Telecom sites, signalling posts and emergency lighting systems need power when the mains fails. Their batteries sit on charge for years and must then deliver for hours. The operators want a single 2 V stationary lead-acid cell of the tubular gel type, sealed by a valve, which they can bolt in series on a rack. Nobody adds water. Service means checking voltage and bolt torque, cleaning, and now and then changing the valve.

The cells stand on flat rails in ventilated rooms, side by side, and are joined with copper links. Each must fit its place on the rack throughout its life, including any swelling under gas pressure, with the links fitted. Two people lift a cell into place. An outside flame must not reach the gas inside, and the polarity must be plain at a glance.

This is a middle-priced industrial product: buyers compare prices, but an early replacement costs them more than a small saving at purchase. About 20,000 cells a year are needed.

| Need | Target or limit |
|---|---|
| Rating | 2 V, 600 Ah at the ten-hour rate (60 A) |
| Place on the rack, per cell | 170 mm wide, 270 mm deep, 500 mm high |
| Mass, filled | 50 kg at most |
| Terminals | two, ISO 261 M10 x 1.5 inside thread, flat contact face, 20 N m |
| Links | 10.5 mm hole; lug and conical washer together 6 mm thick |
| Gas relief | opens between 5 and 30 kPa, then shuts again |
| Surroundings | -20 to +50 °C |
| Life on float charge | 15 years at 20 °C, no water added |
| Test standard | IEC 60896-21 |

## Design

Two figures shape this cell: 600 Ah, and fifteen years on charge. The first sets how much active material I must house. The second means the positive plates will corrode and grow, and I have to give that growth somewhere to go.

**How many plates**

I allow 13.5 g of positive mass per ampere-hour, so 600 Ah needs 8.1 kg. Lead dioxide takes 4.46 g/Ah in theory, so I count on using a third of it. In tubes of 8.2 mm bore, around a 3.2 mm spine and filled over 333 mm, each holds about 14.7 cm³. With 138 tubes that is 2.0 litres, which at about 4 g/cm³ gives the 8.1 kg.

I split them into six plates of 23 tubes, between seven pasted negatives. One pitch is a 9 mm tube, a 4.2 mm negative and two 3.4 mm separators: 20 mm. The stack is 6 x 20 + 4.2 = 124.2 mm thick, and the case comes out 145 mm wide and 241 mm long.

Seven plates of 20 tubes would make the case 165 mm wide. With a little over 2 mm of bulge on each face it would nearly fill the 170 mm place, with little left for creep. Five plates of 25 tubes would fit, at about 260 mm long and 35 mm taller. But the bulge of a tall wall goes with roughly the fourth power of its span, here (245/226)⁴ = 1.4 times, so to hold it the walls would have to grow from 6 to about 6.7 mm, and the longer tubes would need 11.3 mm of room to grow. Six plates it is.

**Letting the positives grow**

I allow 3% growth, which on 342 mm tubes is 10.3 mm, and give the post 10.5 mm of travel. A post fixed in the lid would strain the lid and its joint as the plates grow. Hanging the plates so that they grow downwards would put their weight on the lid or wall for fifteen years; the positive mass alone weighs 80 N. So both plate sets stand on two floor ribs, and the positive post rises through a sliding seal.

A lead-tin sleeve sits on a shoulder of the post and is fused to it at the top, which shuts the inner leak path. EPDM moulded round the sleeve carries two beads that slide in a 50 mm well in the lid. The beads stand 0.9 mm proud of the well's radius at its floor. The well is drafted, so about 0.7 mm of squeeze is left on the upper bead at full rise, and its crest is still below the lead-in.

Everything above the positive plates needs the same room. After full growth their top bars clear the negative strap by 3 mm. Two braces under the lid hold the separators down; they are notched over each positive plate, again with 3 mm above the grown bar.

**Carrying current and bolt torque**

The spines have 8 mm² each, so 60 A is 60/(138 x 8) = 0.05 A/mm². Spines and negative grids are lead-calcium-tin, pressure die-cast and parted in the plate's plane. The lugs are fused into the open slots of an 11 mm thick comb strap, cast in one with its post in lead-tin.

Lead creeps under a bolt, so the thread sits in a tinned brass insert, cast into the post and standing 1 mm proud. The link bears on brass: 20 N m gives about 20/(0.2 x 0.010) = 10 kN, or 50 MPa on 199 mm² of face. That clamp force closes inside the insert and does not pull on the lead. With 6 mm of lug and washer, the 22 mm bolt still has about 11 mm of full thread engaged.

The torque must not reach the seal or the plate lugs. Two blades under the lid drop into slots in each strap. They stand 120 mm apart at the positive and 100 mm at the negative, so the worst force is 20/0.1 = 200 N. Loaded at its tip, a blade sees 200 x 21/247 = 17 MPa where it leaves its gusset; rigid PVC yields at about 40 MPa at 20 °C. The unequal spacing also stops the lid going on backwards.

A tool that slips must not find live metal, even when the positive post has risen. A cover on the top of the bolt's head alone would leave its 4.5 mm side bare, and at full growth 18 mm of lead collar would stand out of the polarity ring. So the bolt's rubber cover runs down the head to 0.3 mm above its underside, and a second rubber cover, 0.8 mm thick, is cemented over each collar. This one rises with the post: it starts 10.5 mm below the ring, so full growth bares no lead. It also laps over the collar's top, but stays 0.2 mm below the insert's face, so the link still bears on brass.

The links are not part of the cell, so their insulation goes into their specification: a sheath along the whole link, and moulded ends that enclose lug and washer up to the bolt's cover, open below only where the lug lies over the collar.

**The case under gas pressure**

The case and lid are rigid PVC, which stands the acid and is good to 60 °C. At 20,000 a year, injection moulding suits both. The deep core needs draft, so inside and outside lean together at 0.5° and the wall stays 6 mm. At 23 kPa the clamped-plate formula gives about 0.5 x 0.023 x 226²/6² = 16 MPa in the wide wall. A new wall stands that, but years of it at 50 °C may crack PVC: the creep strength must be worked out before release, and the wall thickened if it falls short.

The draft leaves 2 mm of play across the stack's thickness at the floor and about 4 mm a side at the plates' top. Foam packers, 5 mm thick and squeezed by about a quarter, fill the upper gap and keep the plates pressed together. A tongue on the rim is glued into a groove in the lid.

**The valve**

An M30 x 2 neck in the lid is the filling hole and takes the valve as a unit. A rubber cup is squeezed between the valve's roof and a 7 mm ring seat. At 15 kPa the gas pushes with 0.015 x 38.5 = 0.58 N and bulges the cup's floor off the seat. It leaves through the roof holes, a porous ceramic disc that stops flames, and slots round the cap. The cup's preload depends on three moulded heights, so every valve is tested before fitting.

**Bought parts and building order**

I buy the woven polyester tube sleeves, the ribbed separator sheet and the ceramic discs. The other solid plastics are injection moulded, the rubber parts moulded or die-cut, the foam packers die-cut, the poles and their lead-tin sleeves gravity die-cast, the inserts turned, and the bolts cold-headed.

1. Slide the sleeves on the spine grids, fill the tubes and press on the bottom bars; paste the negatives.
2. Stack the plates and separators in a jig, and fuse the poles on over a steel comb that lies in the 7 mm between separators and straps.
3. Stick on the packers, lower the group into the case and glue on the lid.
4. Push the sleeves with their seals down to the posts' shoulders, fuse them, cement the rubber covers over their collars, and cement in the red and blue rings.
5. Leak-test, fill with gel and give the first charge.
6. Screw in the valve and fit the bolts.

**Check against the brief**

- Rating: 2 V is met by the chemistry. 600 Ah is to be tested; 13.5 g/Ah is lean, and I would have liked 14. If the test falls short, that takes tubes 12 mm longer and a taller case.
- Width: 145 mm as moulded. I estimate 0.027 x 0.023 x 226⁴/(2000 x 6³) = 3.8 mm of bulge a face at 23 kPa, so 153 mm of 170 when new. For the whole life it isn't shown: creep over the years is to be tested, and too much of it means thicker walls.
- Depth: 241 mm, plus under 1 mm of bulge a face, of 270: met.
- Height: 443.5 mm over the valve. At full growth, with a link fitted, the positive bolt reaches 454 mm of 500: met.
- Mass: 43.5 kg of 50, met by estimate. Two people bear 22 kg each, but the case has no handles and the lifting sling is still to be designed.
- Terminals and links: thread, face and lug fit are met. The lid's blades bear 20 N m by calculation at 20 °C; their strength at 50 °C and the grip of the knurled insert in the lead are to be tested.
- Gas relief: 15 kPa nominal, 10 to 23 kPa estimated over the tolerances, inside 5 to 30. Opening and reclosing are to be tested on every valve.
- Outside flame: the ceramic disc is bonded in all round its rim; to be tested.
- Polarity: red and blue rings and raised signs, met.
- Service: the 6 mm key and a probe pass the bolt cover's 8.2 mm hole, and the valve unscrews whole: met.
- Surroundings: the case material is good to 60 °C, but its creep strength under pressure at +50 °C is still to be worked out; the whole cell at both ends is to be tested.
- Fifteen years and IEC 60896-21: to be tested.
- Cost: not costed.

Three weak spots remain. The seal has no travel beyond 10.5 mm, because its top then meets the polarity ring. That is 0.2 mm more than my assumed 3%, so growth must be measured in ageing tests; more of it needs a deeper well and more room under the lid. The positive terminal rises while its neighbour's negative does not, so the links must be able to flex; I have yet to ask the buyer for this and for their insulation. And the covers guard only a terminal whose bolt is in, and even there a thin tool can reach the live head through the cover's 8.2 mm hole for key and probe. With the bolt out the insert's face is bare, and the key that turns a bolt is live. So tools near the terminals must be insulated and still need care: one that slips can short the cell and burn someone. I have still to add a plug for the hole and a cap for the bare terminal; the key will need its insulation even then.

design.py (build123d, millimetres) builds the pieces and their assembly, and ends with product, the parts list, where each made piece names the folder of its shop programs. Its other words: bodies: what moves as one, the first standing still; joins: how the copies of a body hold; joints: a tree, each at 0 in the pose drawn; holds_by: the pair that keeps a setting, or hand, or load; stops: copies that meet at the end of a range; order: each copy with the way it comes from, and how far; show: about six seconds of the product at work; comes_out: pulls right out; in_place: wound, tied or threaded where it sits; yearly: how many are made in a year; spec: the ratings, loads, sizes and flows of such a product; tools: tool points with their payload; fills: oil, gas, sand, potting or vacuum in a vessel, not drawn; tolerances: datums, sizes and fits that matter, by piece.

FILE: design.py
"""2 V, 600 Ah tubular gel cell (6 OPzV 600): six tubular positives between seven pasted negatives."""
from math import radians, tan

from build123d import *


# Case
WIDTH, LENGTH, HEIGHT = 145, 241, 422
CORNER_R, EDGE_R = 5, 2
LID_H = 25
SEAM_Z = HEIGHT - LID_H
CASE_DRAFT = 0.5  # the walls lean to leave the mould
DRAFT = 1
WALL, FLOOR, DECK, SKIRT, INSIDE_R = 6, 6, 5, 3, 3
GLUE_GAP, GROOVE_DEPTH = 0.3, 6
BED_W, BED_H = 3, 1.5  # floor ribs that the plates stand on
BED_Z = FLOOR + BED_H

# Lid: heights count from its top face
POST_Y = 69
RIM_D, RIM_H = 61, 1.5
WELL_D, WELL_DEPTH, POST_HOLE_D, BOSS_WALL = 50, 23, 34, 3
NECK_D, NECK_H, NECK_FOOT_D, NECK_FOOT_H = 38, 14, 41, 4.5
SIGN_X, SIGN_L, SIGN_W, SIGN_H, DIMPLE_D = 36, 9, 1.2, 0.4, 2.4
RING_D, RING_T, RING_SEAT = 54, 2, -0.7
RING_PLAY = 0.2  # the rings are cemented into the rims
TANG_XS = (60, 50)  # positive, negative: the lid fits one way only
TANG_W, TANG_T, TANG_ROOT, TANG_TIP, TANG_PLAY = 22, 2.6, 70, -46, 0.25
BRACE_Y, BRACE_PLAY = 28, 0.7
BRACE_NOTCH_PLAY, BRACE_NOTCH_R = 1, 1.5

# Terminals: heights count from the lid's top face
COLLAR_D, COLLAR_H = 40, 9
POST_D, POST_STEP, CAST_DRAFT = 28, 1.2, 2  # the post at its top, and the shoulder that seats the sleeve
SLEEVE_D, SLEEVE_BORE, WELD_ROOT, WELD_GAP = 41.5, 35.2, 6, 0.2
GROWTH = 10.5  # the post rises so far as the positive plates grow by 3%
SEAL_H, SEAL_SOLE, SEAL_BEAD_R, SEAL_BEAD_PITCH = 10.5, 1.5, 1.8, 5.5
SEAL_SQUEEZE, LINER_SQUEEZE = 0.9, 0.4  # 15 to 21%
SEAL_TOP = RING_SEAT - GROWTH
SEAL_WAIST, SEAL_FOOT = SEAL_TOP - SEAL_H / 2, SEAL_TOP - SEAL_H
SLEEVE_FOOT = SEAL_FOOT + SEAL_SOLE
INSERT_D, INSERT_L, INSERT_TOP = 20, 34, COLLAR_H + 1
INSERT_CHAMFER, DRILL_POINT = 0.3, 140
INSERT_GROOVE_D, INSERT_GROOVE_W, INSERT_GROOVES = 16, 3, (-9, -27)
BOLT_D, BOLT_PITCH, BOLT_L, THREAD_L, DRILL_L = 10, 1.5, 22, 25, 29  # ISO 261 M10, for a link's lug
BOLT_NECK, MOUTH_D, MOUTH_DEPTH = 3, 10.5, 3.5  # the insert's mouth clears the bolt's plain neck
HEAD_D, HEAD_H, HEAD_FILLET = 21, 4.5, 0.4
KEY_AF, KEY_DEPTH = 6, 3.2  # ISO 7380 M10 socket for an ISO 2936 key, 20 N m
COVER_D, COVER_H, COVER_T, PROBE_D = 23, 5, 0.8, 8.2
COVER_Z = HEAD_H + COVER_T - COVER_H

# Valve: heights count from the underside of its flange
GASKET_T, GASKET_SQUEEZE = 3, 0.6
GASKET_BORE = 31.2  # stretched onto the shoulder above the plug's thread
STOP_D, STOP_H = 32, GASKET_T - GASKET_SQUEEZE  # a shoulder inside the gasket lands on the neck
VALVE_Z = HEIGHT + NECK_H + STOP_H
FLANGE_T = 2.5
CAP_D, CAP_H, CAP_T = 27, 2.6, 1.5
CAP_RIBS, CAP_RIB_W, CAP_RIB_R = 16, 1.6, 14.7
NOTCH_DEPTH, CEMENT_GAP = 1.2, 0.1
PLUG_D, PLUG_PITCH, PLUG_L, NECK_THREAD_L = 30, 2, 18, 12  # ISO 261 M30 x 2
ARRESTER_D, ARRESTER_T, ARRESTER_Z, ARRESTER_PLAY = 25, 3, -0.8, 0.3
CHAMBER_D, ROOF_Z, VALVE_WALL = 24, -4, 2  # the roof backs the first turn of the thread
PLENUM_Z = ROOF_Z + VALVE_WALL
VENT_D, VENT_R, INLET_D, SEAT_D = 1.5, 10.6, 4, 7
RUBBER_D, RUBBER_BORE, RUBBER_H, RUBBER_T = 19, 15, 7, 1  # 50 +-3 Shore A
RUBBER_PRELOAD = 1.2  # it lifts at 15 kPa; each valve is tested to lie within 10 to 23
SEAT_H, SEAT_W, SEAT_BITE, LIFT = 2.5, 2.3, 0.25, 0.7
CREST_Z = ROOF_Z - RUBBER_H + RUBBER_PRELOAD

# Plate group: heights count from the floor ribs
POSITIVES, TUBES, TUBE_PITCH = 6, 23, 9.3  # 138 tubes hold 8.1 kg of lead dioxide, 600 Ah at 13.5 g each
TUBE_D, TUBE_BORE, TUBE_L = 9, 8.2, 342
SPINE_D, SPINE_ROOT, SPINE_TIP = 3.2, 4, 2.4
FIN_ZS, FIN_ROOT, FIN_CREST = range(25, 300, 110), (9, 1.6), (1.5, 0.8)  # long and thick
BAR_H, BAR_WALL, BAR_PLUG_H = 6, 2.5, 6
TIP_Z = BAR_H + 1.5  # the cropped spines end clear of the bar
SHOULDER_H, SHOULDER_CONE, TOP_BAR_H = 3, 6, 5.5
NEGATIVE_T, FRAME_W, FOOT_H, FOOT_W, FOOT_Y = 4.2, 4, 10, 14, 7 * TUBE_PITCH
GRID_COLUMNS, GRID_ROWS, GRID_RIB_W, GRID_WIRE_W, GRID_DRAFT = 10, 24, 4, 2.8, 7
SEPARATOR_T, WEB_T, OVERHANG = 3.4, 0.6, 3.3
BACK_RIB, RIB_W, RIB_PITCH, RIB_SLANT = 0.6, 1.5, 18, 15
PACKER_W, PACKER_H, PACKER_T = 40, 60, 5  # squeezed by a quarter
LUG_W, LUG_T, LUG_Y, LUG_PLAY = 19, 5.5, 97.3, 0.3  # the negatives' lugs are as thick as their plates
STRAP_L, STRAP_T, STRAP_BACK, STRAP_GAP = 131.5, 11, 20, 3
COMB_ROOM = 7  # the jig's steel comb lies between separators and straps while the lugs are burned
BARB, BARB_R, TIP_PLAY = 0.2, 0.8, 0.3  # beads on shoulders and plugs stretch the tubes by 5%
PLATE_PITCH = NEGATIVE_T + TUBE_D + 2 * SEPARATOR_T
PLATE_W = TUBES * TUBE_PITCH
TUBE_TOP = BAR_H + TUBE_L
PLATE_TOP = TUBE_TOP + TOP_BAR_H
STRAP_Z = PLATE_TOP + GROWTH + STRAP_GAP
SEPARATOR_W, SEPARATOR_H = PLATE_W + 2 * OVERHANG, STRAP_Z - COMB_ROOM
LUG_TOP = STRAP_Z + STRAP_T
POLE_Z = BED_Z + STRAP_Z


def row(count, pitch):
    return [(i - (count - 1) / 2) * pitch for i in range(count)]


TUBE_YS = row(TUBES, TUBE_PITCH)
POSITIVE_XS = row(POSITIVES, PLATE_PITCH)
NEGATIVE_XS = row(POSITIVES + 1, PLATE_PITCH)
POST_YS = (-POST_Y, POST_Y)  # positive, negative
UP = (Align.CENTER, Align.CENTER, Align.MIN)
STANDING = (Align.CENTER, Align.MIN)


def lean(height, angle=DRAFT):
    return height * tan(radians(angle))


def section(*points):
    """Half section of a round feature, from (radius, height) corners."""
    with BuildSketch(Plane.XZ) as half:
        Polygon(*points, align=None)
    return half.sketch


def cone(d, z0, z1, angle=DRAFT):
    """Half section of a boss or bore that is d across at z0 and narrows toward z1."""
    return section((0, z0), (d / 2, z0), (d / 2 - lean(abs(z1 - z0), angle), z1), (0, z1))


def case_block(inset, z0, z1, angle):
    """The case's outline, set in by inset at z0, narrowing toward z1."""
    with BuildPart() as block:
        for z, step in ((z0, inset), (z1, inset + lean(abs(z1 - z0), angle))):
            with BuildSketch(Plane.XY.offset(z)):
                Rectangle(WIDTH - 2 * step, LENGTH - 2 * step)
        loft(ruled=True)
        fillet(block.edges().group_by(Axis.Z)[1], max(CORNER_R - inset, INSIDE_R))
    return block.part


def post_r(z):
    """Radius of the tapered post under its shoulder, z above the lid's top face."""
    return POST_D / 2 + POST_STEP + lean(WELD_ROOT - z, CAST_DRAFT)


def make_container():
    rim = HEIGHT - DECK - GLUE_GAP
    with BuildPart() as container:
        add(case_block(0, SEAM_Z, 0, CASE_DRAFT))
        fillet(container.edges().group_by(Axis.Z)[0], EDGE_R)
        add(case_block(SKIRT + GLUE_GAP, SEAM_Z, rim, CASE_DRAFT))  # tongue
        add(case_block(WALL - lean(rim - SEAM_Z, CASE_DRAFT), rim, FLOOR, CASE_DRAFT), mode=Mode.SUBTRACT)
        fillet(container.edges().filter_by_position(Axis.Z, FLOOR - 0.1, FLOOR + 0.1), 2.5)
        with Locations((0, -FOOT_Y, FLOOR), (0, FOOT_Y, FLOOR)):
            Box(WIDTH - 2 * lean(SEAM_Z, CASE_DRAFT) - WALL, BED_W, BED_H, align=UP)
    return container.part


def tang():
    """A gusseted blade under the lid: it slides in a slot of the strap, and a pair takes the bolt's torque."""
    with BuildPart() as blade:
        for z, width in ((TANG_TIP, TANG_W), (-LID_H, TANG_W), (-DECK, TANG_ROOT)):
            draft = 2 * lean(z - TANG_TIP, CASE_DRAFT)
            with BuildSketch(Plane.XY.offset(z)):
                Rectangle(TANG_T + draft, width + draft)
        loft(ruled=True)
        chamfer(blade.edges().group_by(Axis.Z)[0], 0.8)
    return blade.part


def make_lid():
    brace_foot = BED_Z + SEPARATOR_H + BRACE_PLAY - HEIGHT
    with BuildPart() as boss:
        revolve(cone(RIM_D, 0, RIM_H), Axis.Z)
        fillet(boss.edges().sort_by(Axis.Z)[-1], 1.2)
        revolve(cone(WELL_D + 2 * BOSS_WALL, -LID_H, -DECK, -DRAFT), Axis.Z)
    with BuildPart() as well:
        revolve(cone(RING_D, RING_SEAT, RIM_H, -DRAFT), Axis.Z)
        revolve(cone(RING_D + 0.8, RIM_H, RIM_H - 0.4, 45), Axis.Z)
        revolve(cone(WELL_D, -WELL_DEPTH, RING_SEAT, -CASE_DRAFT), Axis.Z)
        revolve(cone(WELL_D + 2, RING_SEAT, RING_SEAT - 2, 30), Axis.Z)  # lead-in for the seal
        revolve(cone(POST_HOLE_D, -LID_H, -WELL_DEPTH, -DRAFT), Axis.Z)
    with BuildPart() as lid:
        add(case_block(0, -LID_H, 0, CASE_DRAFT))
        fillet(lid.edges().group_by(Axis.Z)[-1], EDGE_R)
        add(case_block(SKIRT, -LID_H, -DECK, CASE_DRAFT), mode=Mode.SUBTRACT)
        # Inner lip of the glue groove
        add(case_block(WALL + GLUE_GAP, -DECK, -DECK - GROOVE_DEPTH, 2 * DRAFT))
        add(case_block(WALL + SKIRT, -DECK - GROOVE_DEPTH, -DECK, DRAFT), mode=Mode.SUBTRACT)
        # Valve neck
        revolve(cone(NECK_FOOT_D, 0, NECK_FOOT_H), Axis.Z)
        fillet(lid.edges(Select.LAST).filter_by(GeomType.CIRCLE), 0.8)
        revolve(cone(NECK_D, NECK_H, NECK_FOOT_H, -DRAFT), Axis.Z)
        Hole(PLUG_D / 2)
        revolve(cone(NECK_FOOT_D - 2 * BOSS_WALL, -DECK, NECK_H - NECK_THREAD_L, 10), Axis.Z, mode=Mode.SUBTRACT)
        with Locations(*[(0, y) for y in POST_YS]):
            add(boss.part)
            add(well.part, mode=Mode.SUBTRACT)
        with Locations(*[(side * x, y) for x, y in zip(TANG_XS, POST_YS) for side in (-1, 1)]):
            add(tang())
        # Two braces stiffen the deck and keep the separators from rising or tilting
        with BuildSketch(Plane.XY.offset(brace_foot)), GridLocations(0, 2 * BRACE_Y, 1, 2):
            Rectangle(POSITIVES * PLATE_PITCH, TANG_T)
        extrude(amount=-DECK - brace_foot, taper=-CASE_DRAFT)
        # Notches up to the straps' level let the positive plates grow; the teeth stand over the separators
        with BuildSketch(Plane.XZ) as notches:
            with Locations(*[(x, brace_foot) for x in POSITIVE_XS]):
                Trapezoid(TUBE_D + 2 * BRACE_NOTCH_PLAY, COMB_ROOM - BRACE_PLAY, 90 - DRAFT, align=STANDING)
            fillet(notches.vertices().group_by(Axis.Y)[-1], BRACE_NOTCH_R)
        extrude(amount=BRACE_Y + TANG_T, both=True, mode=Mode.SUBTRACT)
        # Polarity signs and dimple
        with BuildSketch():
            with Locations(*[(-SIGN_X, y) for y in POST_YS]):
                Rectangle(SIGN_W, SIGN_L)
            with Locations((-SIGN_X, -POST_Y)):
                Rectangle(SIGN_L, SIGN_W)
        extrude(amount=SIGN_H)
        with Locations((SIGN_X, POST_Y)):
            Hole(DIMPLE_D / 2, 1)
    return lid.part


def make_polarity_ring():
    with BuildPart() as ring:
        Cylinder(RING_D / 2 - RING_PLAY, RING_T, align=UP)
        Hole(COLLAR_D / 2 + COVER_T + 0.4)
    return ring.part


def spine():
    """A pointed rod that thickens to a shoulder, which the gauntlet grips; crosses of fins centre it in its tube."""
    neck = TUBE_TOP - SHOULDER_H
    with BuildPart() as fin:
        for x, size in ((SPINE_D / 4, FIN_ROOT), (TUBE_BORE / 2, FIN_CREST)):
            with BuildSketch(Plane.YZ.offset(x)):
                Rectangle(*size, rotation=90)
        loft(ruled=True)
    with BuildPart() as rod:
        revolve(section((0, TIP_Z), (SPINE_TIP / 2, TIP_Z), (SPINE_D / 2, TIP_Z + 1), (SPINE_D / 2, neck - SHOULDER_CONE),
                        (SPINE_ROOT / 2, neck), (0, neck)), Axis.Z)
        revolve(cone(TUBE_BORE, neck, TUBE_TOP + 1, 0), Axis.Z)
        with Locations((0, 0, neck + SHOULDER_H / 2)):
            Torus(TUBE_BORE / 2 + BARB - BARB_R, BARB_R)
        fillet(rod.edges().filter_by_position(Axis.Z, neck, neck).sort_by(SortBy.LENGTH)[0], 0.4)
        with Locations(*[(0, 0, z) for z in FIN_ZS]), PolarLocations(0, 4):
            add(fin.part)
    return rod.part


def make_spine_grid():
    with BuildPart() as grid:
        with BuildSketch(Plane.YZ), Locations((0, TUBE_TOP)):
            Rectangle(PLATE_W + 1, TOP_BAR_H, align=STANDING)
        extrude(amount=TUBE_D / 2, both=True, taper=GRID_DRAFT)
        with BuildSketch(Plane.YZ), Locations((-LUG_Y, PLATE_TOP - 1)):
            Rectangle(LUG_W, LUG_TOP - PLATE_TOP + 1, align=STANDING)
        extrude(amount=LUG_T / 2, both=True, taper=GRID_DRAFT)
        with Locations(*[(0, y) for y in TUBE_YS]):
            add(spine())
    return grid.part


def make_gauntlet():
    """A row of tubes, woven as one sleeve and resin-set on rods."""
    with BuildPart() as gauntlet:
        with BuildSketch():
            Rectangle(TUBE_D - TUBE_BORE, PLATE_W)
            with Locations(*[(0, y) for y in TUBE_YS]):
                Circle(TUBE_D / 2)
                Circle(TUBE_BORE / 2, mode=Mode.SUBTRACT)
        extrude(amount=TUBE_L)
    return gauntlet.part


def make_positive_mass():
    """What one tube holds, from the bottom plug to the spine's shoulder."""
    with BuildPart() as mass:
        Cylinder(TUBE_BORE / 2, TUBE_L - BAR_PLUG_H - SHOULDER_H, align=UP)
        with Locations((0, 0, -BAR_H - BAR_PLUG_H)):
            add(spine(), mode=Mode.SUBTRACT)
    return mass.part


def make_bottom_bar():
    with BuildPart() as plug:
        revolve(cone(TUBE_BORE, 0, BAR_PLUG_H, CASE_DRAFT), Axis.Z)
        revolve(cone(SPINE_D + TIP_PLAY, BAR_PLUG_H, 0, CASE_DRAFT), Axis.Z, mode=Mode.SUBTRACT)
        chamfer(plug.edges().group_by(Axis.Z)[-1], 0.5)
        with Locations((0, 0, BAR_PLUG_H / 2)):
            Torus(TUBE_BORE / 2 + BARB - BARB_R, BARB_R)
    with BuildPart() as bar:
        with BuildSketch(Plane((0, 0, BAR_H), (1, 0, 0), (0, 0, -1))):
            RectangleRounded(TUBE_D, PLATE_W, 2)
        extrude(amount=BAR_H, taper=DRAFT)
        with BuildSketch():
            SlotOverall(PLATE_W - 2 * BAR_WALL, TUBE_D - 2 * BAR_WALL, rotation=90)
        extrude(amount=BAR_H - BAR_WALL, taper=DRAFT, mode=Mode.SUBTRACT)
        with Locations(*[(0, y, BAR_H) for y in TUBE_YS]):
            add(plug.part)
    return bar.part


def make_negative_grid():
    height = PLATE_TOP - FOOT_H
    middle = FOOT_H + height / 2
    with BuildPart() as grid:
        with BuildSketch(Plane.YZ):
            with Locations((0, middle)):
                Rectangle(PLATE_W, height)
            with Locations((LUG_Y, PLATE_TOP)):
                Rectangle(LUG_W, LUG_TOP - PLATE_TOP, align=STANDING)
            with Locations((-FOOT_Y, 0), (FOOT_Y, 0)):
                Rectangle(FOOT_W, FOOT_H, align=STANDING)
        extrude(amount=NEGATIVE_T / 2, both=True, taper=GRID_DRAFT)
        # Window, drafted from both faces; the top rail is twice as wide as the others
        for side in (-1, 1):
            with BuildSketch(Plane((side * NEGATIVE_T / 2, 0, middle - FRAME_W / 2), (0, 1, 0), (-side, 0, 0))):
                Rectangle(PLATE_W - 2 * FRAME_W, height - 3 * FRAME_W)
            extrude(amount=NEGATIVE_T / 2, taper=GRID_DRAFT, mode=Mode.SUBTRACT)
        # Ribs and wires of half the thickness lie on either face in turn, so the paste weaves through them
        with BuildSketch(Plane((0, 0, FOOT_H + 1), (0, 1, 0), (0, 0, 1))):
            with Locations(*[Location((y, 0), 180 * i) for i, y in enumerate(row(GRID_COLUMNS - 1, PLATE_W / GRID_COLUMNS))]):
                Trapezoid(GRID_RIB_W, NEGATIVE_T / 2, 90 - GRID_DRAFT, align=STANDING)
        extrude(amount=height - 2)
        with BuildSketch(Plane((0, 1 - PLATE_W / 2, middle - FRAME_W / 2), (0, 0, 1), (0, 1, 0))):
            with Locations(*[Location((z, 0), 180 * i) for i, z in enumerate(row(GRID_ROWS - 1, (height - 2 * FRAME_W) / GRID_ROWS))]):
                Trapezoid(GRID_WIRE_W, NEGATIVE_T / 2, 90 - GRID_DRAFT, align=STANDING)
        extrude(amount=PLATE_W - 2)
    return grid.part


def make_negative_mass():
    with BuildPart() as mass:
        with Locations((0, 0, FOOT_H + 1)):
            Box(NEGATIVE_T, PLATE_W - 2, PLATE_TOP - FOOT_H - 2, align=UP)
        add(make_negative_grid(), mode=Mode.SUBTRACT)
    return mass.part


def make_separator():
    """The tall ribs point to +x and cross the tubes at a slant, so they cannot drop between them."""
    with BuildPart() as separator:
        with BuildSketch(Plane.YZ), Locations((0, SEPARATOR_H / 2)):
            with GridLocations(RIB_PITCH, 0, int((SEPARATOR_W + lean(SEPARATOR_H, RIB_SLANT)) / RIB_PITCH), 1):
                Rectangle(RIB_W, 2 * SEPARATOR_H, rotation=RIB_SLANT)
            Rectangle(SEPARATOR_W, SEPARATOR_H, mode=Mode.INTERSECT)
        extrude(amount=SEPARATOR_T / 2, both=True)
        with Locations((BACK_RIB + (WEB_T - SEPARATOR_T) / 2, 0)):
            Box(WEB_T, SEPARATOR_W, SEPARATOR_H, align=UP)
    return separator.part


def make_packer():
    """Takes up the case's taper at the top corners of the outer plates, and presses the group together; drawn unsqueezed."""
    with BuildPart() as packer:
        with BuildSketch(Plane.YZ):
            RectangleRounded(PACKER_W, PACKER_H, INSIDE_R)
        extrude(amount=PACKER_T / 2, both=True)
    return packer.part


def make_pole(plate_xs, side, lug_t, tang_x):
    """A shouldered post on a comb strap, with open slots for the lugs and two closed ones for the lid's tangs."""
    lug, lid = LUG_Y - POST_Y, HEIGHT - POLE_Z
    tip = lug + LUG_W / 2
    with BuildPart() as pole:
        with BuildSketch():
            with Locations((0, side * (tip - STRAP_BACK) / 2)):
                Rectangle(STRAP_L, tip + STRAP_BACK)
            with Locations(*[(x, side * lug) for x in plate_xs]):
                Rectangle(lug_t + 2 * LUG_PLAY, LUG_W, mode=Mode.SUBTRACT)
        extrude(amount=STRAP_T, taper=CAST_DRAFT)
        with BuildSketch(), GridLocations(2 * tang_x, 0, 2, 1):
            Rectangle(TANG_T + 4 * TANG_PLAY, TANG_W + 2 * TANG_PLAY)
        extrude(amount=STRAP_T, taper=-CAST_DRAFT, mode=Mode.SUBTRACT)
        revolve(cone(2 * post_r(WELD_ROOT), lid + WELD_ROOT, STRAP_T, -CAST_DRAFT), Axis.Z)
        fillet(pole.edges().filter_by(GeomType.CIRCLE).sort_by(SortBy.RADIUS)[-1], 1.5)
        revolve(cone(POST_D, lid + COLLAR_H, lid + WELD_ROOT, -CAST_DRAFT), Axis.Z)
        with Locations((0, 0, lid + INSERT_TOP)):
            add(insert_blank(), mode=Mode.SUBTRACT)
    return pole.part


def make_positive_pole():
    return make_pole(POSITIVE_XS, -1, LUG_T, TANG_XS[0])


def make_negative_pole():
    return make_pole(NEGATIVE_XS, 1, NEGATIVE_T, TANG_XS[1])


def insert_blank():
    """The grooves take the bolt's pull, and a knurl on the lower lands its torque."""
    with BuildPart() as blank:
        revolve(cone(INSERT_D, 0, -INSERT_L, 0), Axis.Z)
        with BuildSketch(*[Plane.XY.offset(z) for z in INSERT_GROOVES]):
            Circle(INSERT_D / 2)
            Circle(INSERT_GROOVE_D / 2, mode=Mode.SUBTRACT)
        extrude(amount=INSERT_GROOVE_W, mode=Mode.SUBTRACT)
    return blank.part


def make_terminal_insert():
    core = (BOLT_D - BOLT_PITCH) / 2
    with BuildPart() as insert:
        add(insert_blank())
        revolve(section((0, 0), (BOLT_D / 2, 0), (BOLT_D / 2, -THREAD_L), (core, -THREAD_L), (core, -DRILL_L),
                        (0, -DRILL_L - lean(core, 90 - DRILL_POINT / 2))), Axis.Z, mode=Mode.SUBTRACT)
        revolve(cone(MOUTH_D, 0, -MOUTH_DEPTH, 0), Axis.Z, mode=Mode.SUBTRACT)
        chamfer(insert.edges().group_by(Axis.Z)[-1], INSERT_CHAMFER)
    return insert.part


def collar_blank(skin=0):
    """The sleeve's collar as a solid, grown all round by a skin."""
    with BuildPart() as blank:
        revolve(cone(COLLAR_D + 2 * skin, SEAL_TOP, COLLAR_H + skin), Axis.Z)
        fillet(blank.edges().sort_by(Axis.Z)[-1], 1.2 + skin)
    return blank.part


def make_collar_cover():
    """Insulates the collar and rises with it; its top stays below the insert's face."""
    with BuildPart() as cover:
        add(collar_blank(COVER_T))
        add(collar_blank(), mode=Mode.SUBTRACT)
        Hole(INSERT_D / 2 + 1)
    return cover.part


def make_post_sleeve():
    with BuildPart() as sleeve:
        add(collar_blank())
        revolve(cone(SLEEVE_D, SEAL_TOP, SLEEVE_FOOT, 0), Axis.Z)
        revolve(cone(SLEEVE_BORE, SLEEVE_FOOT, SEAL_TOP, CAST_DRAFT), Axis.Z, mode=Mode.SUBTRACT)
        fillet(sleeve.edges().filter_by_position(Axis.Z, SEAL_TOP, SEAL_TOP).sort_by(SortBy.LENGTH)[0], 0.8)
        # It sits on the post's shoulder and only its top is fused; a relief keeps the heat from the rubber
        revolve(cone(2 * post_r(SEAL_TOP) + 1, SEAL_TOP, WELD_ROOT, CAST_DRAFT), Axis.Z, mode=Mode.SUBTRACT)
        revolve(cone(POST_D + 2 * WELD_GAP, COLLAR_H, WELD_ROOT, -CAST_DRAFT), Axis.Z, mode=Mode.SUBTRACT)
        # Grooves key the rubber and lengthen the acid's path
        with Locations(*[(0, 0, (SLEEVE_FOOT + SEAL_TOP) / 2 + z) for z in row(2, 3.5)]):
            Torus(SLEEVE_D / 2 + 0.4, 1.2, mode=Mode.SUBTRACT)
    return sleeve.part


def make_post_seal():
    """Its liner grips the post, and two beads slide in the lid's well; drawn unsqueezed."""
    end, waist = WELL_D / 2 - 1, WELL_D / 2 - 0.1  # a full waist lets the mould strip over the beads
    with BuildPart() as seal:
        revolve(section((post_r(SEAL_FOOT) - LINER_SQUEEZE, SEAL_FOOT), (end, SEAL_FOOT), (waist, SEAL_WAIST - SEAL_BEAD_PITCH / 2),
                        (waist, SEAL_WAIST + SEAL_BEAD_PITCH / 2), (end, SEAL_TOP), (post_r(SEAL_TOP) - LINER_SQUEEZE, SEAL_TOP)), Axis.Z)
        with Locations(*[(0, 0, SEAL_WAIST + z) for z in row(2, SEAL_BEAD_PITCH)]):
            Torus(WELL_D / 2 + SEAL_SQUEEZE - SEAL_BEAD_R, SEAL_BEAD_R)
        add(make_post_sleeve(), mode=Mode.SUBTRACT)
    return seal.part


def make_terminal_bolt():
    """Long enough for a link's lug and the DIN 6796 conical washer that comes with the link."""
    with BuildPart() as bolt:
        Cylinder(HEAD_D / 2, HEAD_H, align=UP)
        revolve(cone(BOLT_D, 0, -BOLT_L, 0), Axis.Z)
        fillet(bolt.edges().filter_by_position(Axis.Z, 0, 0).sort_by(SortBy.LENGTH)[0], HEAD_FILLET)
        chamfer(bolt.edges().sort_by(Axis.Z)[0], 1)
        with BuildSketch(Plane.XY.offset(HEAD_H)):
            RegularPolygon(KEY_AF / 2, 6, major_radius=False)
        extrude(amount=-KEY_DEPTH, mode=Mode.SUBTRACT)
    return bolt.part


def make_bolt_cover():
    """Insulates the bolt's head; the hole lets in the key or a test probe."""
    with BuildPart() as cover:
        with Locations((0, 0, COVER_Z)):
            Cylinder(COVER_D / 2, COVER_H, align=UP)
        fillet(cover.edges().sort_by(Axis.Z)[-1], 0.5)
        Cylinder(HEAD_D / 2, HEAD_H, align=UP, mode=Mode.SUBTRACT)
        Hole(PROBE_D / 2)
    return cover.part


def make_valve_body():
    with BuildPart() as body:
        revolve(cone(NECK_D, 0, FLANGE_T), Axis.Z)
        fillet(body.edges().sort_by(Axis.Z)[-1], 0.8)
        revolve(cone(STOP_D, 0, -STOP_H), Axis.Z)
        revolve(cone(PLUG_D, 0, -PLUG_L, 0), Axis.Z)
        chamfer(body.edges().sort_by(Axis.Z)[0], 1)
        # Arrester seat, plenum, chamber, the spigot that centres the rubber, and roof holes
        revolve(cone(ARRESTER_D + ARRESTER_PLAY, ARRESTER_Z, FLANGE_T, -DRAFT), Axis.Z, mode=Mode.SUBTRACT)
        revolve(cone(ARRESTER_D - 2, ARRESTER_Z, PLENUM_Z), Axis.Z, mode=Mode.SUBTRACT)
        revolve(cone(CHAMBER_D, -PLUG_L, ROOF_Z), Axis.Z, mode=Mode.SUBTRACT)
        revolve(cone(RUBBER_BORE - 0.3, ROOF_Z, ROOF_Z - 1.5), Axis.Z)
        with Locations(*[(x, 0) for x in row(3, VENT_R)]):
            Hole(VENT_D / 2)
        # Notches take the key's torque from the cap's ribs
        with BuildSketch(Plane.XY.offset(FLANGE_T)), PolarLocations(CAP_RIB_R + CEMENT_GAP, CAP_RIBS):
            Rectangle(3, CAP_RIB_W + 2 * CEMENT_GAP, align=(Align.MAX, Align.CENTER))
        extrude(amount=-NOTCH_DEPTH, mode=Mode.SUBTRACT)
    return body.part


def make_valve_seat():
    deck, foot = CREST_Z - SEAT_H, -PLUG_L - VALVE_WALL
    with BuildPart() as seat:
        revolve(cone(PLUG_D - 3, foot, -PLUG_L), Axis.Z)
        revolve(cone(CHAMBER_D - 2 * CEMENT_GAP, -PLUG_L, deck), Axis.Z)
        revolve(cone(CHAMBER_D - 2 * VALVE_WALL, foot, deck - VALVE_WALL), Axis.Z, mode=Mode.SUBTRACT)
        with BuildSketch(Plane.XZ), Locations((SEAT_D / 2, deck)):
            Trapezoid(SEAT_W, SEAT_H, 70, align=STANDING)
        revolve(axis=Axis.Z)
        Hole(INLET_D / 2)
    return seat.part


def make_valve_rubber():
    """A cup: its rim stands against the roof, and its floor is the spring that shuts the seat; drawn unsqueezed."""
    with BuildPart() as rubber:
        Cylinder(RUBBER_D / 2, RUBBER_H, align=UP)
        with Locations((0, 0, RUBBER_H)):
            Hole(RUBBER_BORE / 2, RUBBER_H - RUBBER_T)
    return rubber.part


def make_flame_arrester():
    with BuildPart() as disc:
        Cylinder(ARRESTER_D / 2, ARRESTER_T, align=UP)
    return disc.part


def make_valve_cap():
    """Its ribs take the plug key, stand in the flange's notches and trap the arrester; gas leaves between them."""
    heel, top = ARRESTER_D / 2 + ARRESTER_PLAY, CAP_H - 0.4
    with BuildPart() as rib:
        extrude(section((heel - 2, 0), (heel, 0), (heel, -NOTCH_DEPTH), (CAP_RIB_R, -NOTCH_DEPTH), (CAP_RIB_R, top), (heel - 2, top)),
                CAP_RIB_W / 2, both=True)
    with BuildPart() as cap:
        revolve(cone(CAP_D, CAP_H - CAP_T, CAP_H), Axis.Z)
        fillet(cap.edges().sort_by(Axis.Z)[-1], 0.3)
        with PolarLocations(0, CAP_RIBS):
            add(rib.part)
    return cap.part


def make_valve_gasket():
    with BuildPart() as gasket:
        Cylinder(NECK_D / 2, GASKET_T, align=UP)
        Hole(GASKET_BORE / 2)
    return gasket.part


if __name__ == "__main__":
    spine_grid, gauntlet, positive_mass, bottom_bar = make_spine_grid(), make_gauntlet(), make_positive_mass(), make_bottom_bar()
    negative_grid, negative_mass, separator = make_negative_grid(), make_negative_mass(), make_separator()
    insert, sleeve, seal, ring = make_terminal_insert(), make_post_sleeve(), make_post_seal(), make_polarity_ring()
    bolt, cover, collar_cover, packer = make_terminal_bolt(), make_bolt_cover(), make_collar_cover(), make_packer()
    packer_xs = row(2, POSITIVES * PLATE_PITCH + NEGATIVE_T + PACKER_T)
    gaps = [Location((x + side * (TUBE_D + SEPARATOR_T) / 2, 0, BED_Z), (0, 0, 90 + 90 * side)) for x in POSITIVE_XS for side in (-1, 1)]
    assembly = Compound(children=[
        Location((0, 0, 0)) * make_container(),  # Container-1
        Location((0, 0, HEIGHT)) * make_lid(),  # Lid-1
        *[Location((x, 0, BED_Z)) * spine_grid for x in POSITIVE_XS],  # Spine grid
        *[Location((x, 0, BED_Z + BAR_H)) * gauntlet for x in POSITIVE_XS],  # Gauntlet
        *[Location((x, y, BED_Z + BAR_H + BAR_PLUG_H)) * positive_mass for x in POSITIVE_XS for y in TUBE_YS],  # Positive mass
        *[Location((x, 0, BED_Z)) * bottom_bar for x in POSITIVE_XS],  # Bottom bar
        *[Location((x, 0, BED_Z)) * negative_grid for x in NEGATIVE_XS],  # Negative grid
        *[Location((x, 0, BED_Z)) * negative_mass for x in NEGATIVE_XS],  # Negative mass
        *[place * separator for place in gaps],  # Separator
        *[Location((x, y, BED_Z + PLATE_TOP - PACKER_H / 2)) * packer for x in packer_xs for y in row(2, PLATE_W - PACKER_W)],  # Packer
        Location((0, -POST_Y, POLE_Z)) * make_positive_pole(),  # Positive pole-1
        Location((0, POST_Y, POLE_Z)) * make_negative_pole(),  # Negative pole-1
        *[Location((0, y, HEIGHT + INSERT_TOP)) * insert for y in POST_YS],  # Terminal insert
        *[Location((0, y, HEIGHT)) * sleeve for y in POST_YS],  # Post sleeve
        *[Location((0, y, HEIGHT)) * seal for y in POST_YS],  # Post seal
        *[Location((0, y, HEIGHT)) * collar_cover for y in POST_YS],  # Collar cover
        Location((0, -POST_Y, HEIGHT + RING_SEAT)) * ring,  # Red ring-1
        Location((0, POST_Y, HEIGHT + RING_SEAT)) * ring,  # Blue ring-1
        *[Location((0, y, HEIGHT + INSERT_TOP)) * bolt for y in POST_YS],  # Terminal bolt
        *[Location((0, y, HEIGHT + INSERT_TOP)) * cover for y in POST_YS],  # Bolt cover
        Location((0, 0, HEIGHT + NECK_H - GASKET_SQUEEZE / 2)) * make_valve_gasket(),  # Valve gasket-1
        Location((0, 0, VALVE_Z)) * make_valve_body(),  # Valve body-1
        Location((0, 0, VALVE_Z + CREST_Z - SEAT_BITE)) * make_valve_rubber(),  # Valve rubber-1
        Location((0, 0, VALVE_Z)) * make_valve_seat(),  # Valve seat-1
        Location((0, 0, VALVE_Z + ARRESTER_Z)) * make_flame_arrester(),  # Flame arrester-1
        Location((0, 0, VALVE_Z + FLANGE_T)) * make_valve_cap(),  # Valve cap-1
    ])

CASE_PLASTIC = "PVC"  # rigid and impact-modified, since ABS moulds no thicker than 4.5
GRID_METAL = "zinc"  # lead-calcium-tin alloy
POLE_METAL = "brass CC754S"  # lead-tin alloy
POWDER = "quartz sand"  # dry red lead, formed to lead dioxide
PASTE = "cement"  # cured lead oxide paste, formed to sponge lead
GREY = "#5f6674 plastic"
LEAD = "zinc"
PLUS, MINUS, BOTH = range(1, POSITIVES + 1), range(1, POSITIVES + 2), (1, 2)
POLES = {1: "Positive pole-1", 2: "Negative pole-1"}
BOLTS = {1: "positive bolt", 2: "negative bolt"}
ABOVE, BELOW, RIGHT, LEFT = [0, 0, 1], [0, 0, -1], [1, 0, 0], [-1, 0, 0]


def put(copy, way, travel):
    return {"put": [copy], "from": way, "travel": travel}


def thread(male, d, pitch, z0, z1):
    return [{"male": male, "d": d, "pitch": pitch, "from": [0, 0, z0], "to": [0, 0, z1]}]


def masses(plate):
    return [f"Positive mass-{(plate - 1) * TUBES + k + 1}" for k in range(TUBES)]


product = {
    "name": "2 V 600 Ah tubular gel stationary battery cell (OPzV)",
    "yearly": 20000,
    "pieces": {
        "Container": {"folder": "container", "material": CASE_PLASTIC, "finish": GREY},
        "Lid": {"folder": "lid", "material": CASE_PLASTIC, "finish": GREY,
                "threads": thread(False, PLUG_D, PLUG_PITCH, NECK_H - PLUG_PITCH, NECK_H - NECK_THREAD_L)},
        "Spine grid": {"folder": "spine_grid", "material": GRID_METAL, "finish": LEAD},
        "Gauntlet": {"bought": f"woven polyester battery gauntlet, {TUBES} tubes {TUBE_BORE} x {TUBE_L} at {TUBE_PITCH}", "material": "fabric",
                     "finish": "white fabric", "grams": 40},
        "Positive mass": {"folder": "positive_mass", "material": POWDER, "finish": "#4a3226 plastic"},
        "Bottom bar": {"folder": "bottom_bar", "material": "HDPE", "finish": "white plastic"},
        "Negative grid": {"folder": "negative_grid", "material": GRID_METAL, "finish": LEAD},
        "Negative mass": {"folder": "negative_mass", "material": PASTE, "finish": "#85878a plastic"},
        "Separator": {"bought": f"diagonally ribbed microporous PVC-silica separator sheet {SEPARATOR_W:.1f} x {SEPARATOR_H:.0f} x {SEPARATOR_T}",
                      "material": "PVC", "finish": "#cfc6ad plastic", "grams": 40},
        "Packer": {"folder": "packer", "material": "foam", "finish": "white foam"},  # closed-cell cross-linked polyethylene
        "Positive pole": {"folder": "positive_pole", "material": POLE_METAL, "finish": LEAD},
        "Negative pole": {"folder": "negative_pole", "material": POLE_METAL, "finish": LEAD},
        "Terminal insert": {"folder": "terminal_insert", "material": "brass C360", "finish": "tin",
                            "threads": thread(False, BOLT_D, BOLT_PITCH, -MOUTH_DEPTH, -THREAD_L)},
        "Post sleeve": {"folder": "post_sleeve", "material": POLE_METAL, "finish": LEAD},
        "Post seal": {"folder": "post_seal", "material": "rubber EPDM", "finish": "black rubber"},
        "Collar cover": {"folder": "collar_cover", "material": "rubber EPDM", "finish": "black rubber"},
        "Red ring": {"folder": "polarity_ring", "material": "ABS", "finish": "#b01c22 plastic"},
        "Blue ring": {"folder": "polarity_ring", "material": "ABS", "finish": "#2040b0 plastic"},
        "Terminal bolt": {"folder": "terminal_bolt", "material": "stainless steel 316", "finish": "stainless steel",
                          "threads": thread(True, BOLT_D, BOLT_PITCH, -BOLT_NECK, -BOLT_L)},
        "Bolt cover": {"folder": "bolt_cover", "material": "rubber EPDM", "finish": "black rubber"},
        "Valve gasket": {"folder": "valve_gasket", "material": "rubber EPDM", "finish": "black rubber"},
        "Valve body": {"folder": "valve_body", "material": "ABS", "finish": GREY,
                       "threads": thread(True, PLUG_D, PLUG_PITCH, -STOP_H, -PLUG_L)},
        "Valve rubber": {"folder": "valve_rubber", "material": "rubber EPDM", "finish": "black rubber"},
        "Valve seat": {"folder": "valve_seat", "material": "ABS", "finish": GREY},
        "Flame arrester": {"bought": "sintered porous ceramic flame arrester disc 25 x 3", "material": "ceramic Al2O3",
                           "finish": "dark grey ceramic", "grams": 3},
        "Valve cap": {"folder": "valve_cap", "material": "ABS", "finish": GREY},
    },
    "bodies": {
        "cell": ["Container-1"],
        "plug": ["Valve body-1", "Valve seat-1", "Valve cap-1", "Flame arrester-1", "Valve gasket-1"],
        "rubber": ["Valve rubber-1"],
        **{BOLTS[n]: [f"Terminal bolt-{n}", f"Bolt cover-{n}"] for n in BOTH},
    },
    "joins": [
        ["Lid-1", "Container-1", "glue"],
        ["Red ring-1", "Lid-1", "glue"], ["Blue ring-1", "Lid-1", "glue"],
        ["Valve seat-1", "Valve body-1", "glue"], ["Valve cap-1", "Valve body-1", "glue"],  # solvent cement; the seat's shoulder sets the preload
        ["Flame arrester-1", "Valve body-1", "glue"],  # epoxy all round its rim, so no flame passes it by
        *[[f"{end}-{n}", f"Gauntlet-{n}", "press"] for n in PLUS for end in ("Spine grid", "Bottom bar")],
        # The active masses hold by curing onto their grids, with no adhesive
        *[[mass, f"Spine grid-{n}", "glue"] for n in PLUS for mass in masses(n)],
        *[[f"Negative mass-{n}", f"Negative grid-{n}", "glue"] for n in MINUS],
        *[[f"Packer-{n}", f"Negative grid-{MINUS[end]}", "glue"] for n, end in enumerate((0, 0, -1, -1), 1)],  # polyolefin hot melt
        # Lead burning: lugs to straps over a steel comb; sleeves to posts without filler, a chill plug screwed into the insert
        *[[f"Spine grid-{n}", POLES[1], "weld"] for n in PLUS],
        *[[f"Negative grid-{n}", POLES[2], "weld"] for n in MINUS],
        *[[f"Post sleeve-{n}", POLES[n], "weld"] for n in BOTH],
        *[[POLES[n], f"Terminal insert-{n}", "overmould"] for n in BOTH],
        *[[f"Post seal-{n}", f"Post sleeve-{n}", "overmould"] for n in BOTH],
        *[[f"Bolt cover-{n}", f"Terminal bolt-{n}", "overmould"] for n in BOTH],
        *[[f"Collar cover-{n}", f"Post sleeve-{n}", "glue"] for n in BOTH],  # contact cement, once the fused lead is cold
    ],
    "joints": [
        *[{"name": BOLTS[n], "type": "screw", "on": "cell", "moves": BOLTS[n], "at": [0, y, HEIGHT + INSERT_TOP], "axis": ABOVE,
           "pitch": BOLT_PITCH, "range": [0, 360 * BOLT_L / BOLT_PITCH], "comes_out": True} for n, y in zip(BOTH, POST_YS)],
        {"name": "plug", "type": "screw", "on": "cell", "moves": "plug", "at": [0, 0, VALVE_Z], "axis": ABOVE,
         "pitch": PLUG_PITCH, "range": [0, 360 * PLUG_L / PLUG_PITCH], "comes_out": True},
        # Gas bulges the rubber's floor off the seat while its rim stays against the roof; it springs back
        {"name": "relief", "type": "slide", "on": "plug", "moves": "rubber", "at": [0, 0, VALVE_Z + ROOF_Z], "axis": ABOVE,
         "range": [0, LIFT], "holds_by": "load"},
    ],
    "stops": [
        *[{"joint": BOLTS[n], "at": 0, "between": [f"Terminal bolt-{n}", f"Terminal insert-{n}"]} for n in BOTH],
        {"joint": "plug", "at": 0, "between": ["Valve body-1", "Lid-1"]},
        {"joint": "relief", "at": 0, "between": ["Valve rubber-1", "Valve seat-1"]},
    ],
    "order": [
        # The masses are filled as powder (+) and spread as paste (-), and cured in the finished plates
        *[{"group": f"positive {n}", "steps": [
            {"put": [f"Spine grid-{n}"]}, put(f"Gauntlet-{n}", BELOW, TUBE_TOP),
            {"put": masses(n), "in_place": "poured"}, put(f"Bottom bar-{n}", BELOW, 20)]} for n in PLUS],
        *[{"group": f"negative {n}", "steps": [
            {"put": [f"Negative grid-{n}"]}, {"put": [f"Negative mass-{n}"], "in_place": "poured"}]} for n in MINUS],
        # Pole, seal and cover are cast or moulded round their inserts, not slid on
        *[{"group": f"pole {n}", "steps": [{"put": [f"Terminal insert-{n}"]}, put(POLES[n], BELOW, 60)]} for n in BOTH],
        *[{"group": f"bushing {n}", "steps": [{"put": [f"Post sleeve-{n}"]}, put(f"Post seal-{n}", BELOW, 40)]} for n in BOTH],
        *[{"group": f"bolt {n}", "steps": [{"put": [f"Terminal bolt-{n}"]}, put(f"Bolt cover-{n}", ABOVE, 10)]} for n in BOTH],
        # Plates and separators are stacked in turn and pressed to size in a jig, where the poles are burned on
        {"group": "plate group", "steps": [
            {"put": ["@negative 1"]},
            *[put(layer, RIGHT, 20) for n in PLUS
              for layer in (f"Separator-{2 * n - 1}", f"@positive {n}", f"Separator-{2 * n}", f"@negative {n + 1}")],
            *[put(f"@pole {n}", ABOVE, 20) for n in BOTH],
            *[put(f"Packer-{n}", way, 10) for n, way in enumerate((LEFT, LEFT, RIGHT, RIGHT), 1)]]},
        {"group": "valve", "steps": [
            {"put": ["Valve body-1"]}, put("Valve rubber-1", BELOW, 25), put("Valve seat-1", BELOW, 15),
            put("Flame arrester-1", ABOVE, 10), put("Valve cap-1", ABOVE, 10), put("Valve gasket-1", BELOW, 30)]},
        {"put": ["Container-1"]},
        put("@plate group", ABOVE, HEIGHT),
        put("Lid-1", ABOVE, 50),
        *[put(f"@bushing {n}", ABOVE, 40) for n in BOTH],
        *[put(f"Collar cover-{n}", ABOVE, 40) for n in BOTH],
        put("Red ring-1", ABOVE, 20), put("Blue ring-1", ABOVE, 20),
        # After a leak test the gel goes in through the neck and the first charge forms the plates
        put("@valve", ABOVE, 30),
        *[put(f"@bolt {n}", ABOVE, 30) for n in BOTH],
    ],
    "show": [
        {"move": {name: 2160 for name in BOLTS.values()}, "seconds": 1.5},  # room for the links' lugs
        {"move": {name: 0 for name in BOLTS.values()}, "seconds": 1.5},
        {"move": {"relief": LIFT}, "seconds": 0.3}, {"move": {"relief": 0}, "seconds": 0.3},
        {"move": {"plug": 2880}, "seconds": 1.5}, {"move": {"plug": 0}, "seconds": 1.5},  # changing the valve
    ],
    # The three heights that set the valve's preload
    "tolerances": {
        "Valve body": {"datums": [[CHAMBER_D / 2 + 1, 0, -PLUG_L]], "features": [{"at": [0, RUBBER_BORE / 2 + 1, ROOF_Z], "place": 0.08}]},
        "Valve seat": {"datums": [[CHAMBER_D / 2 + 1, 0, -PLUG_L]], "features": [{"at": [SEAT_D / 2, 0, CREST_Z], "place": 0.08}]},
        "Valve rubber": {"datums": [[RUBBER_BORE / 2 + 1, 0, RUBBER_H]], "features": [{"at": [SEAT_D / 2, 0, 0], "place": 0.14}]},
    },
    "fills": [{"in": "Container-1", "of": "sulphuric acid gel", "litres": 4.8}],  # up to the straps; the pores take 3 more
    "spec": {
        # Ten-hour current; the string's fuse clears a short, and the rack is earthed
        "volts": 2, "amps": 60, "hz": 0, "ka": 4.2, "watts_lost": 2.3, "cooling": "natural air", "celsius": [-20, 50],
        "size": [WIDTH, LENGTH, VALVE_Z + FLANGE_T + CAP_H],
        "grams": 43500,
        "mates": [*[[f"Terminal insert-{n}", "M10"] for n in BOTH], ["Container-1", "flat base"]],
        # With the string opened, both bolts come out and a sling lifts the cell, whose posts stay at 2 V
        "swap": {"pull": ABOVE, "grip": "Container-1", "release": "positive bolt", "live": False, "tools": True},
        "loads": [{"in": "Container-1", "bar": 0.23}, {"joint": "plug", "newton_metres": 4},
                  *[{"joint": name, "newton_metres": 20} for name in BOLTS.values()]],
        "flows": [{"of": "oxygen and hydrogen", "bar": 0.15, "in": [0, 0, VALVE_Z - PLUG_L],
                   "out": [CAP_D / 2 - 1, 2.6, VALVE_Z + FLANGE_T + (CAP_H - CAP_T) / 2], "open": {"relief": LIFT}, "shut": {"relief": 0}}],
    },
}
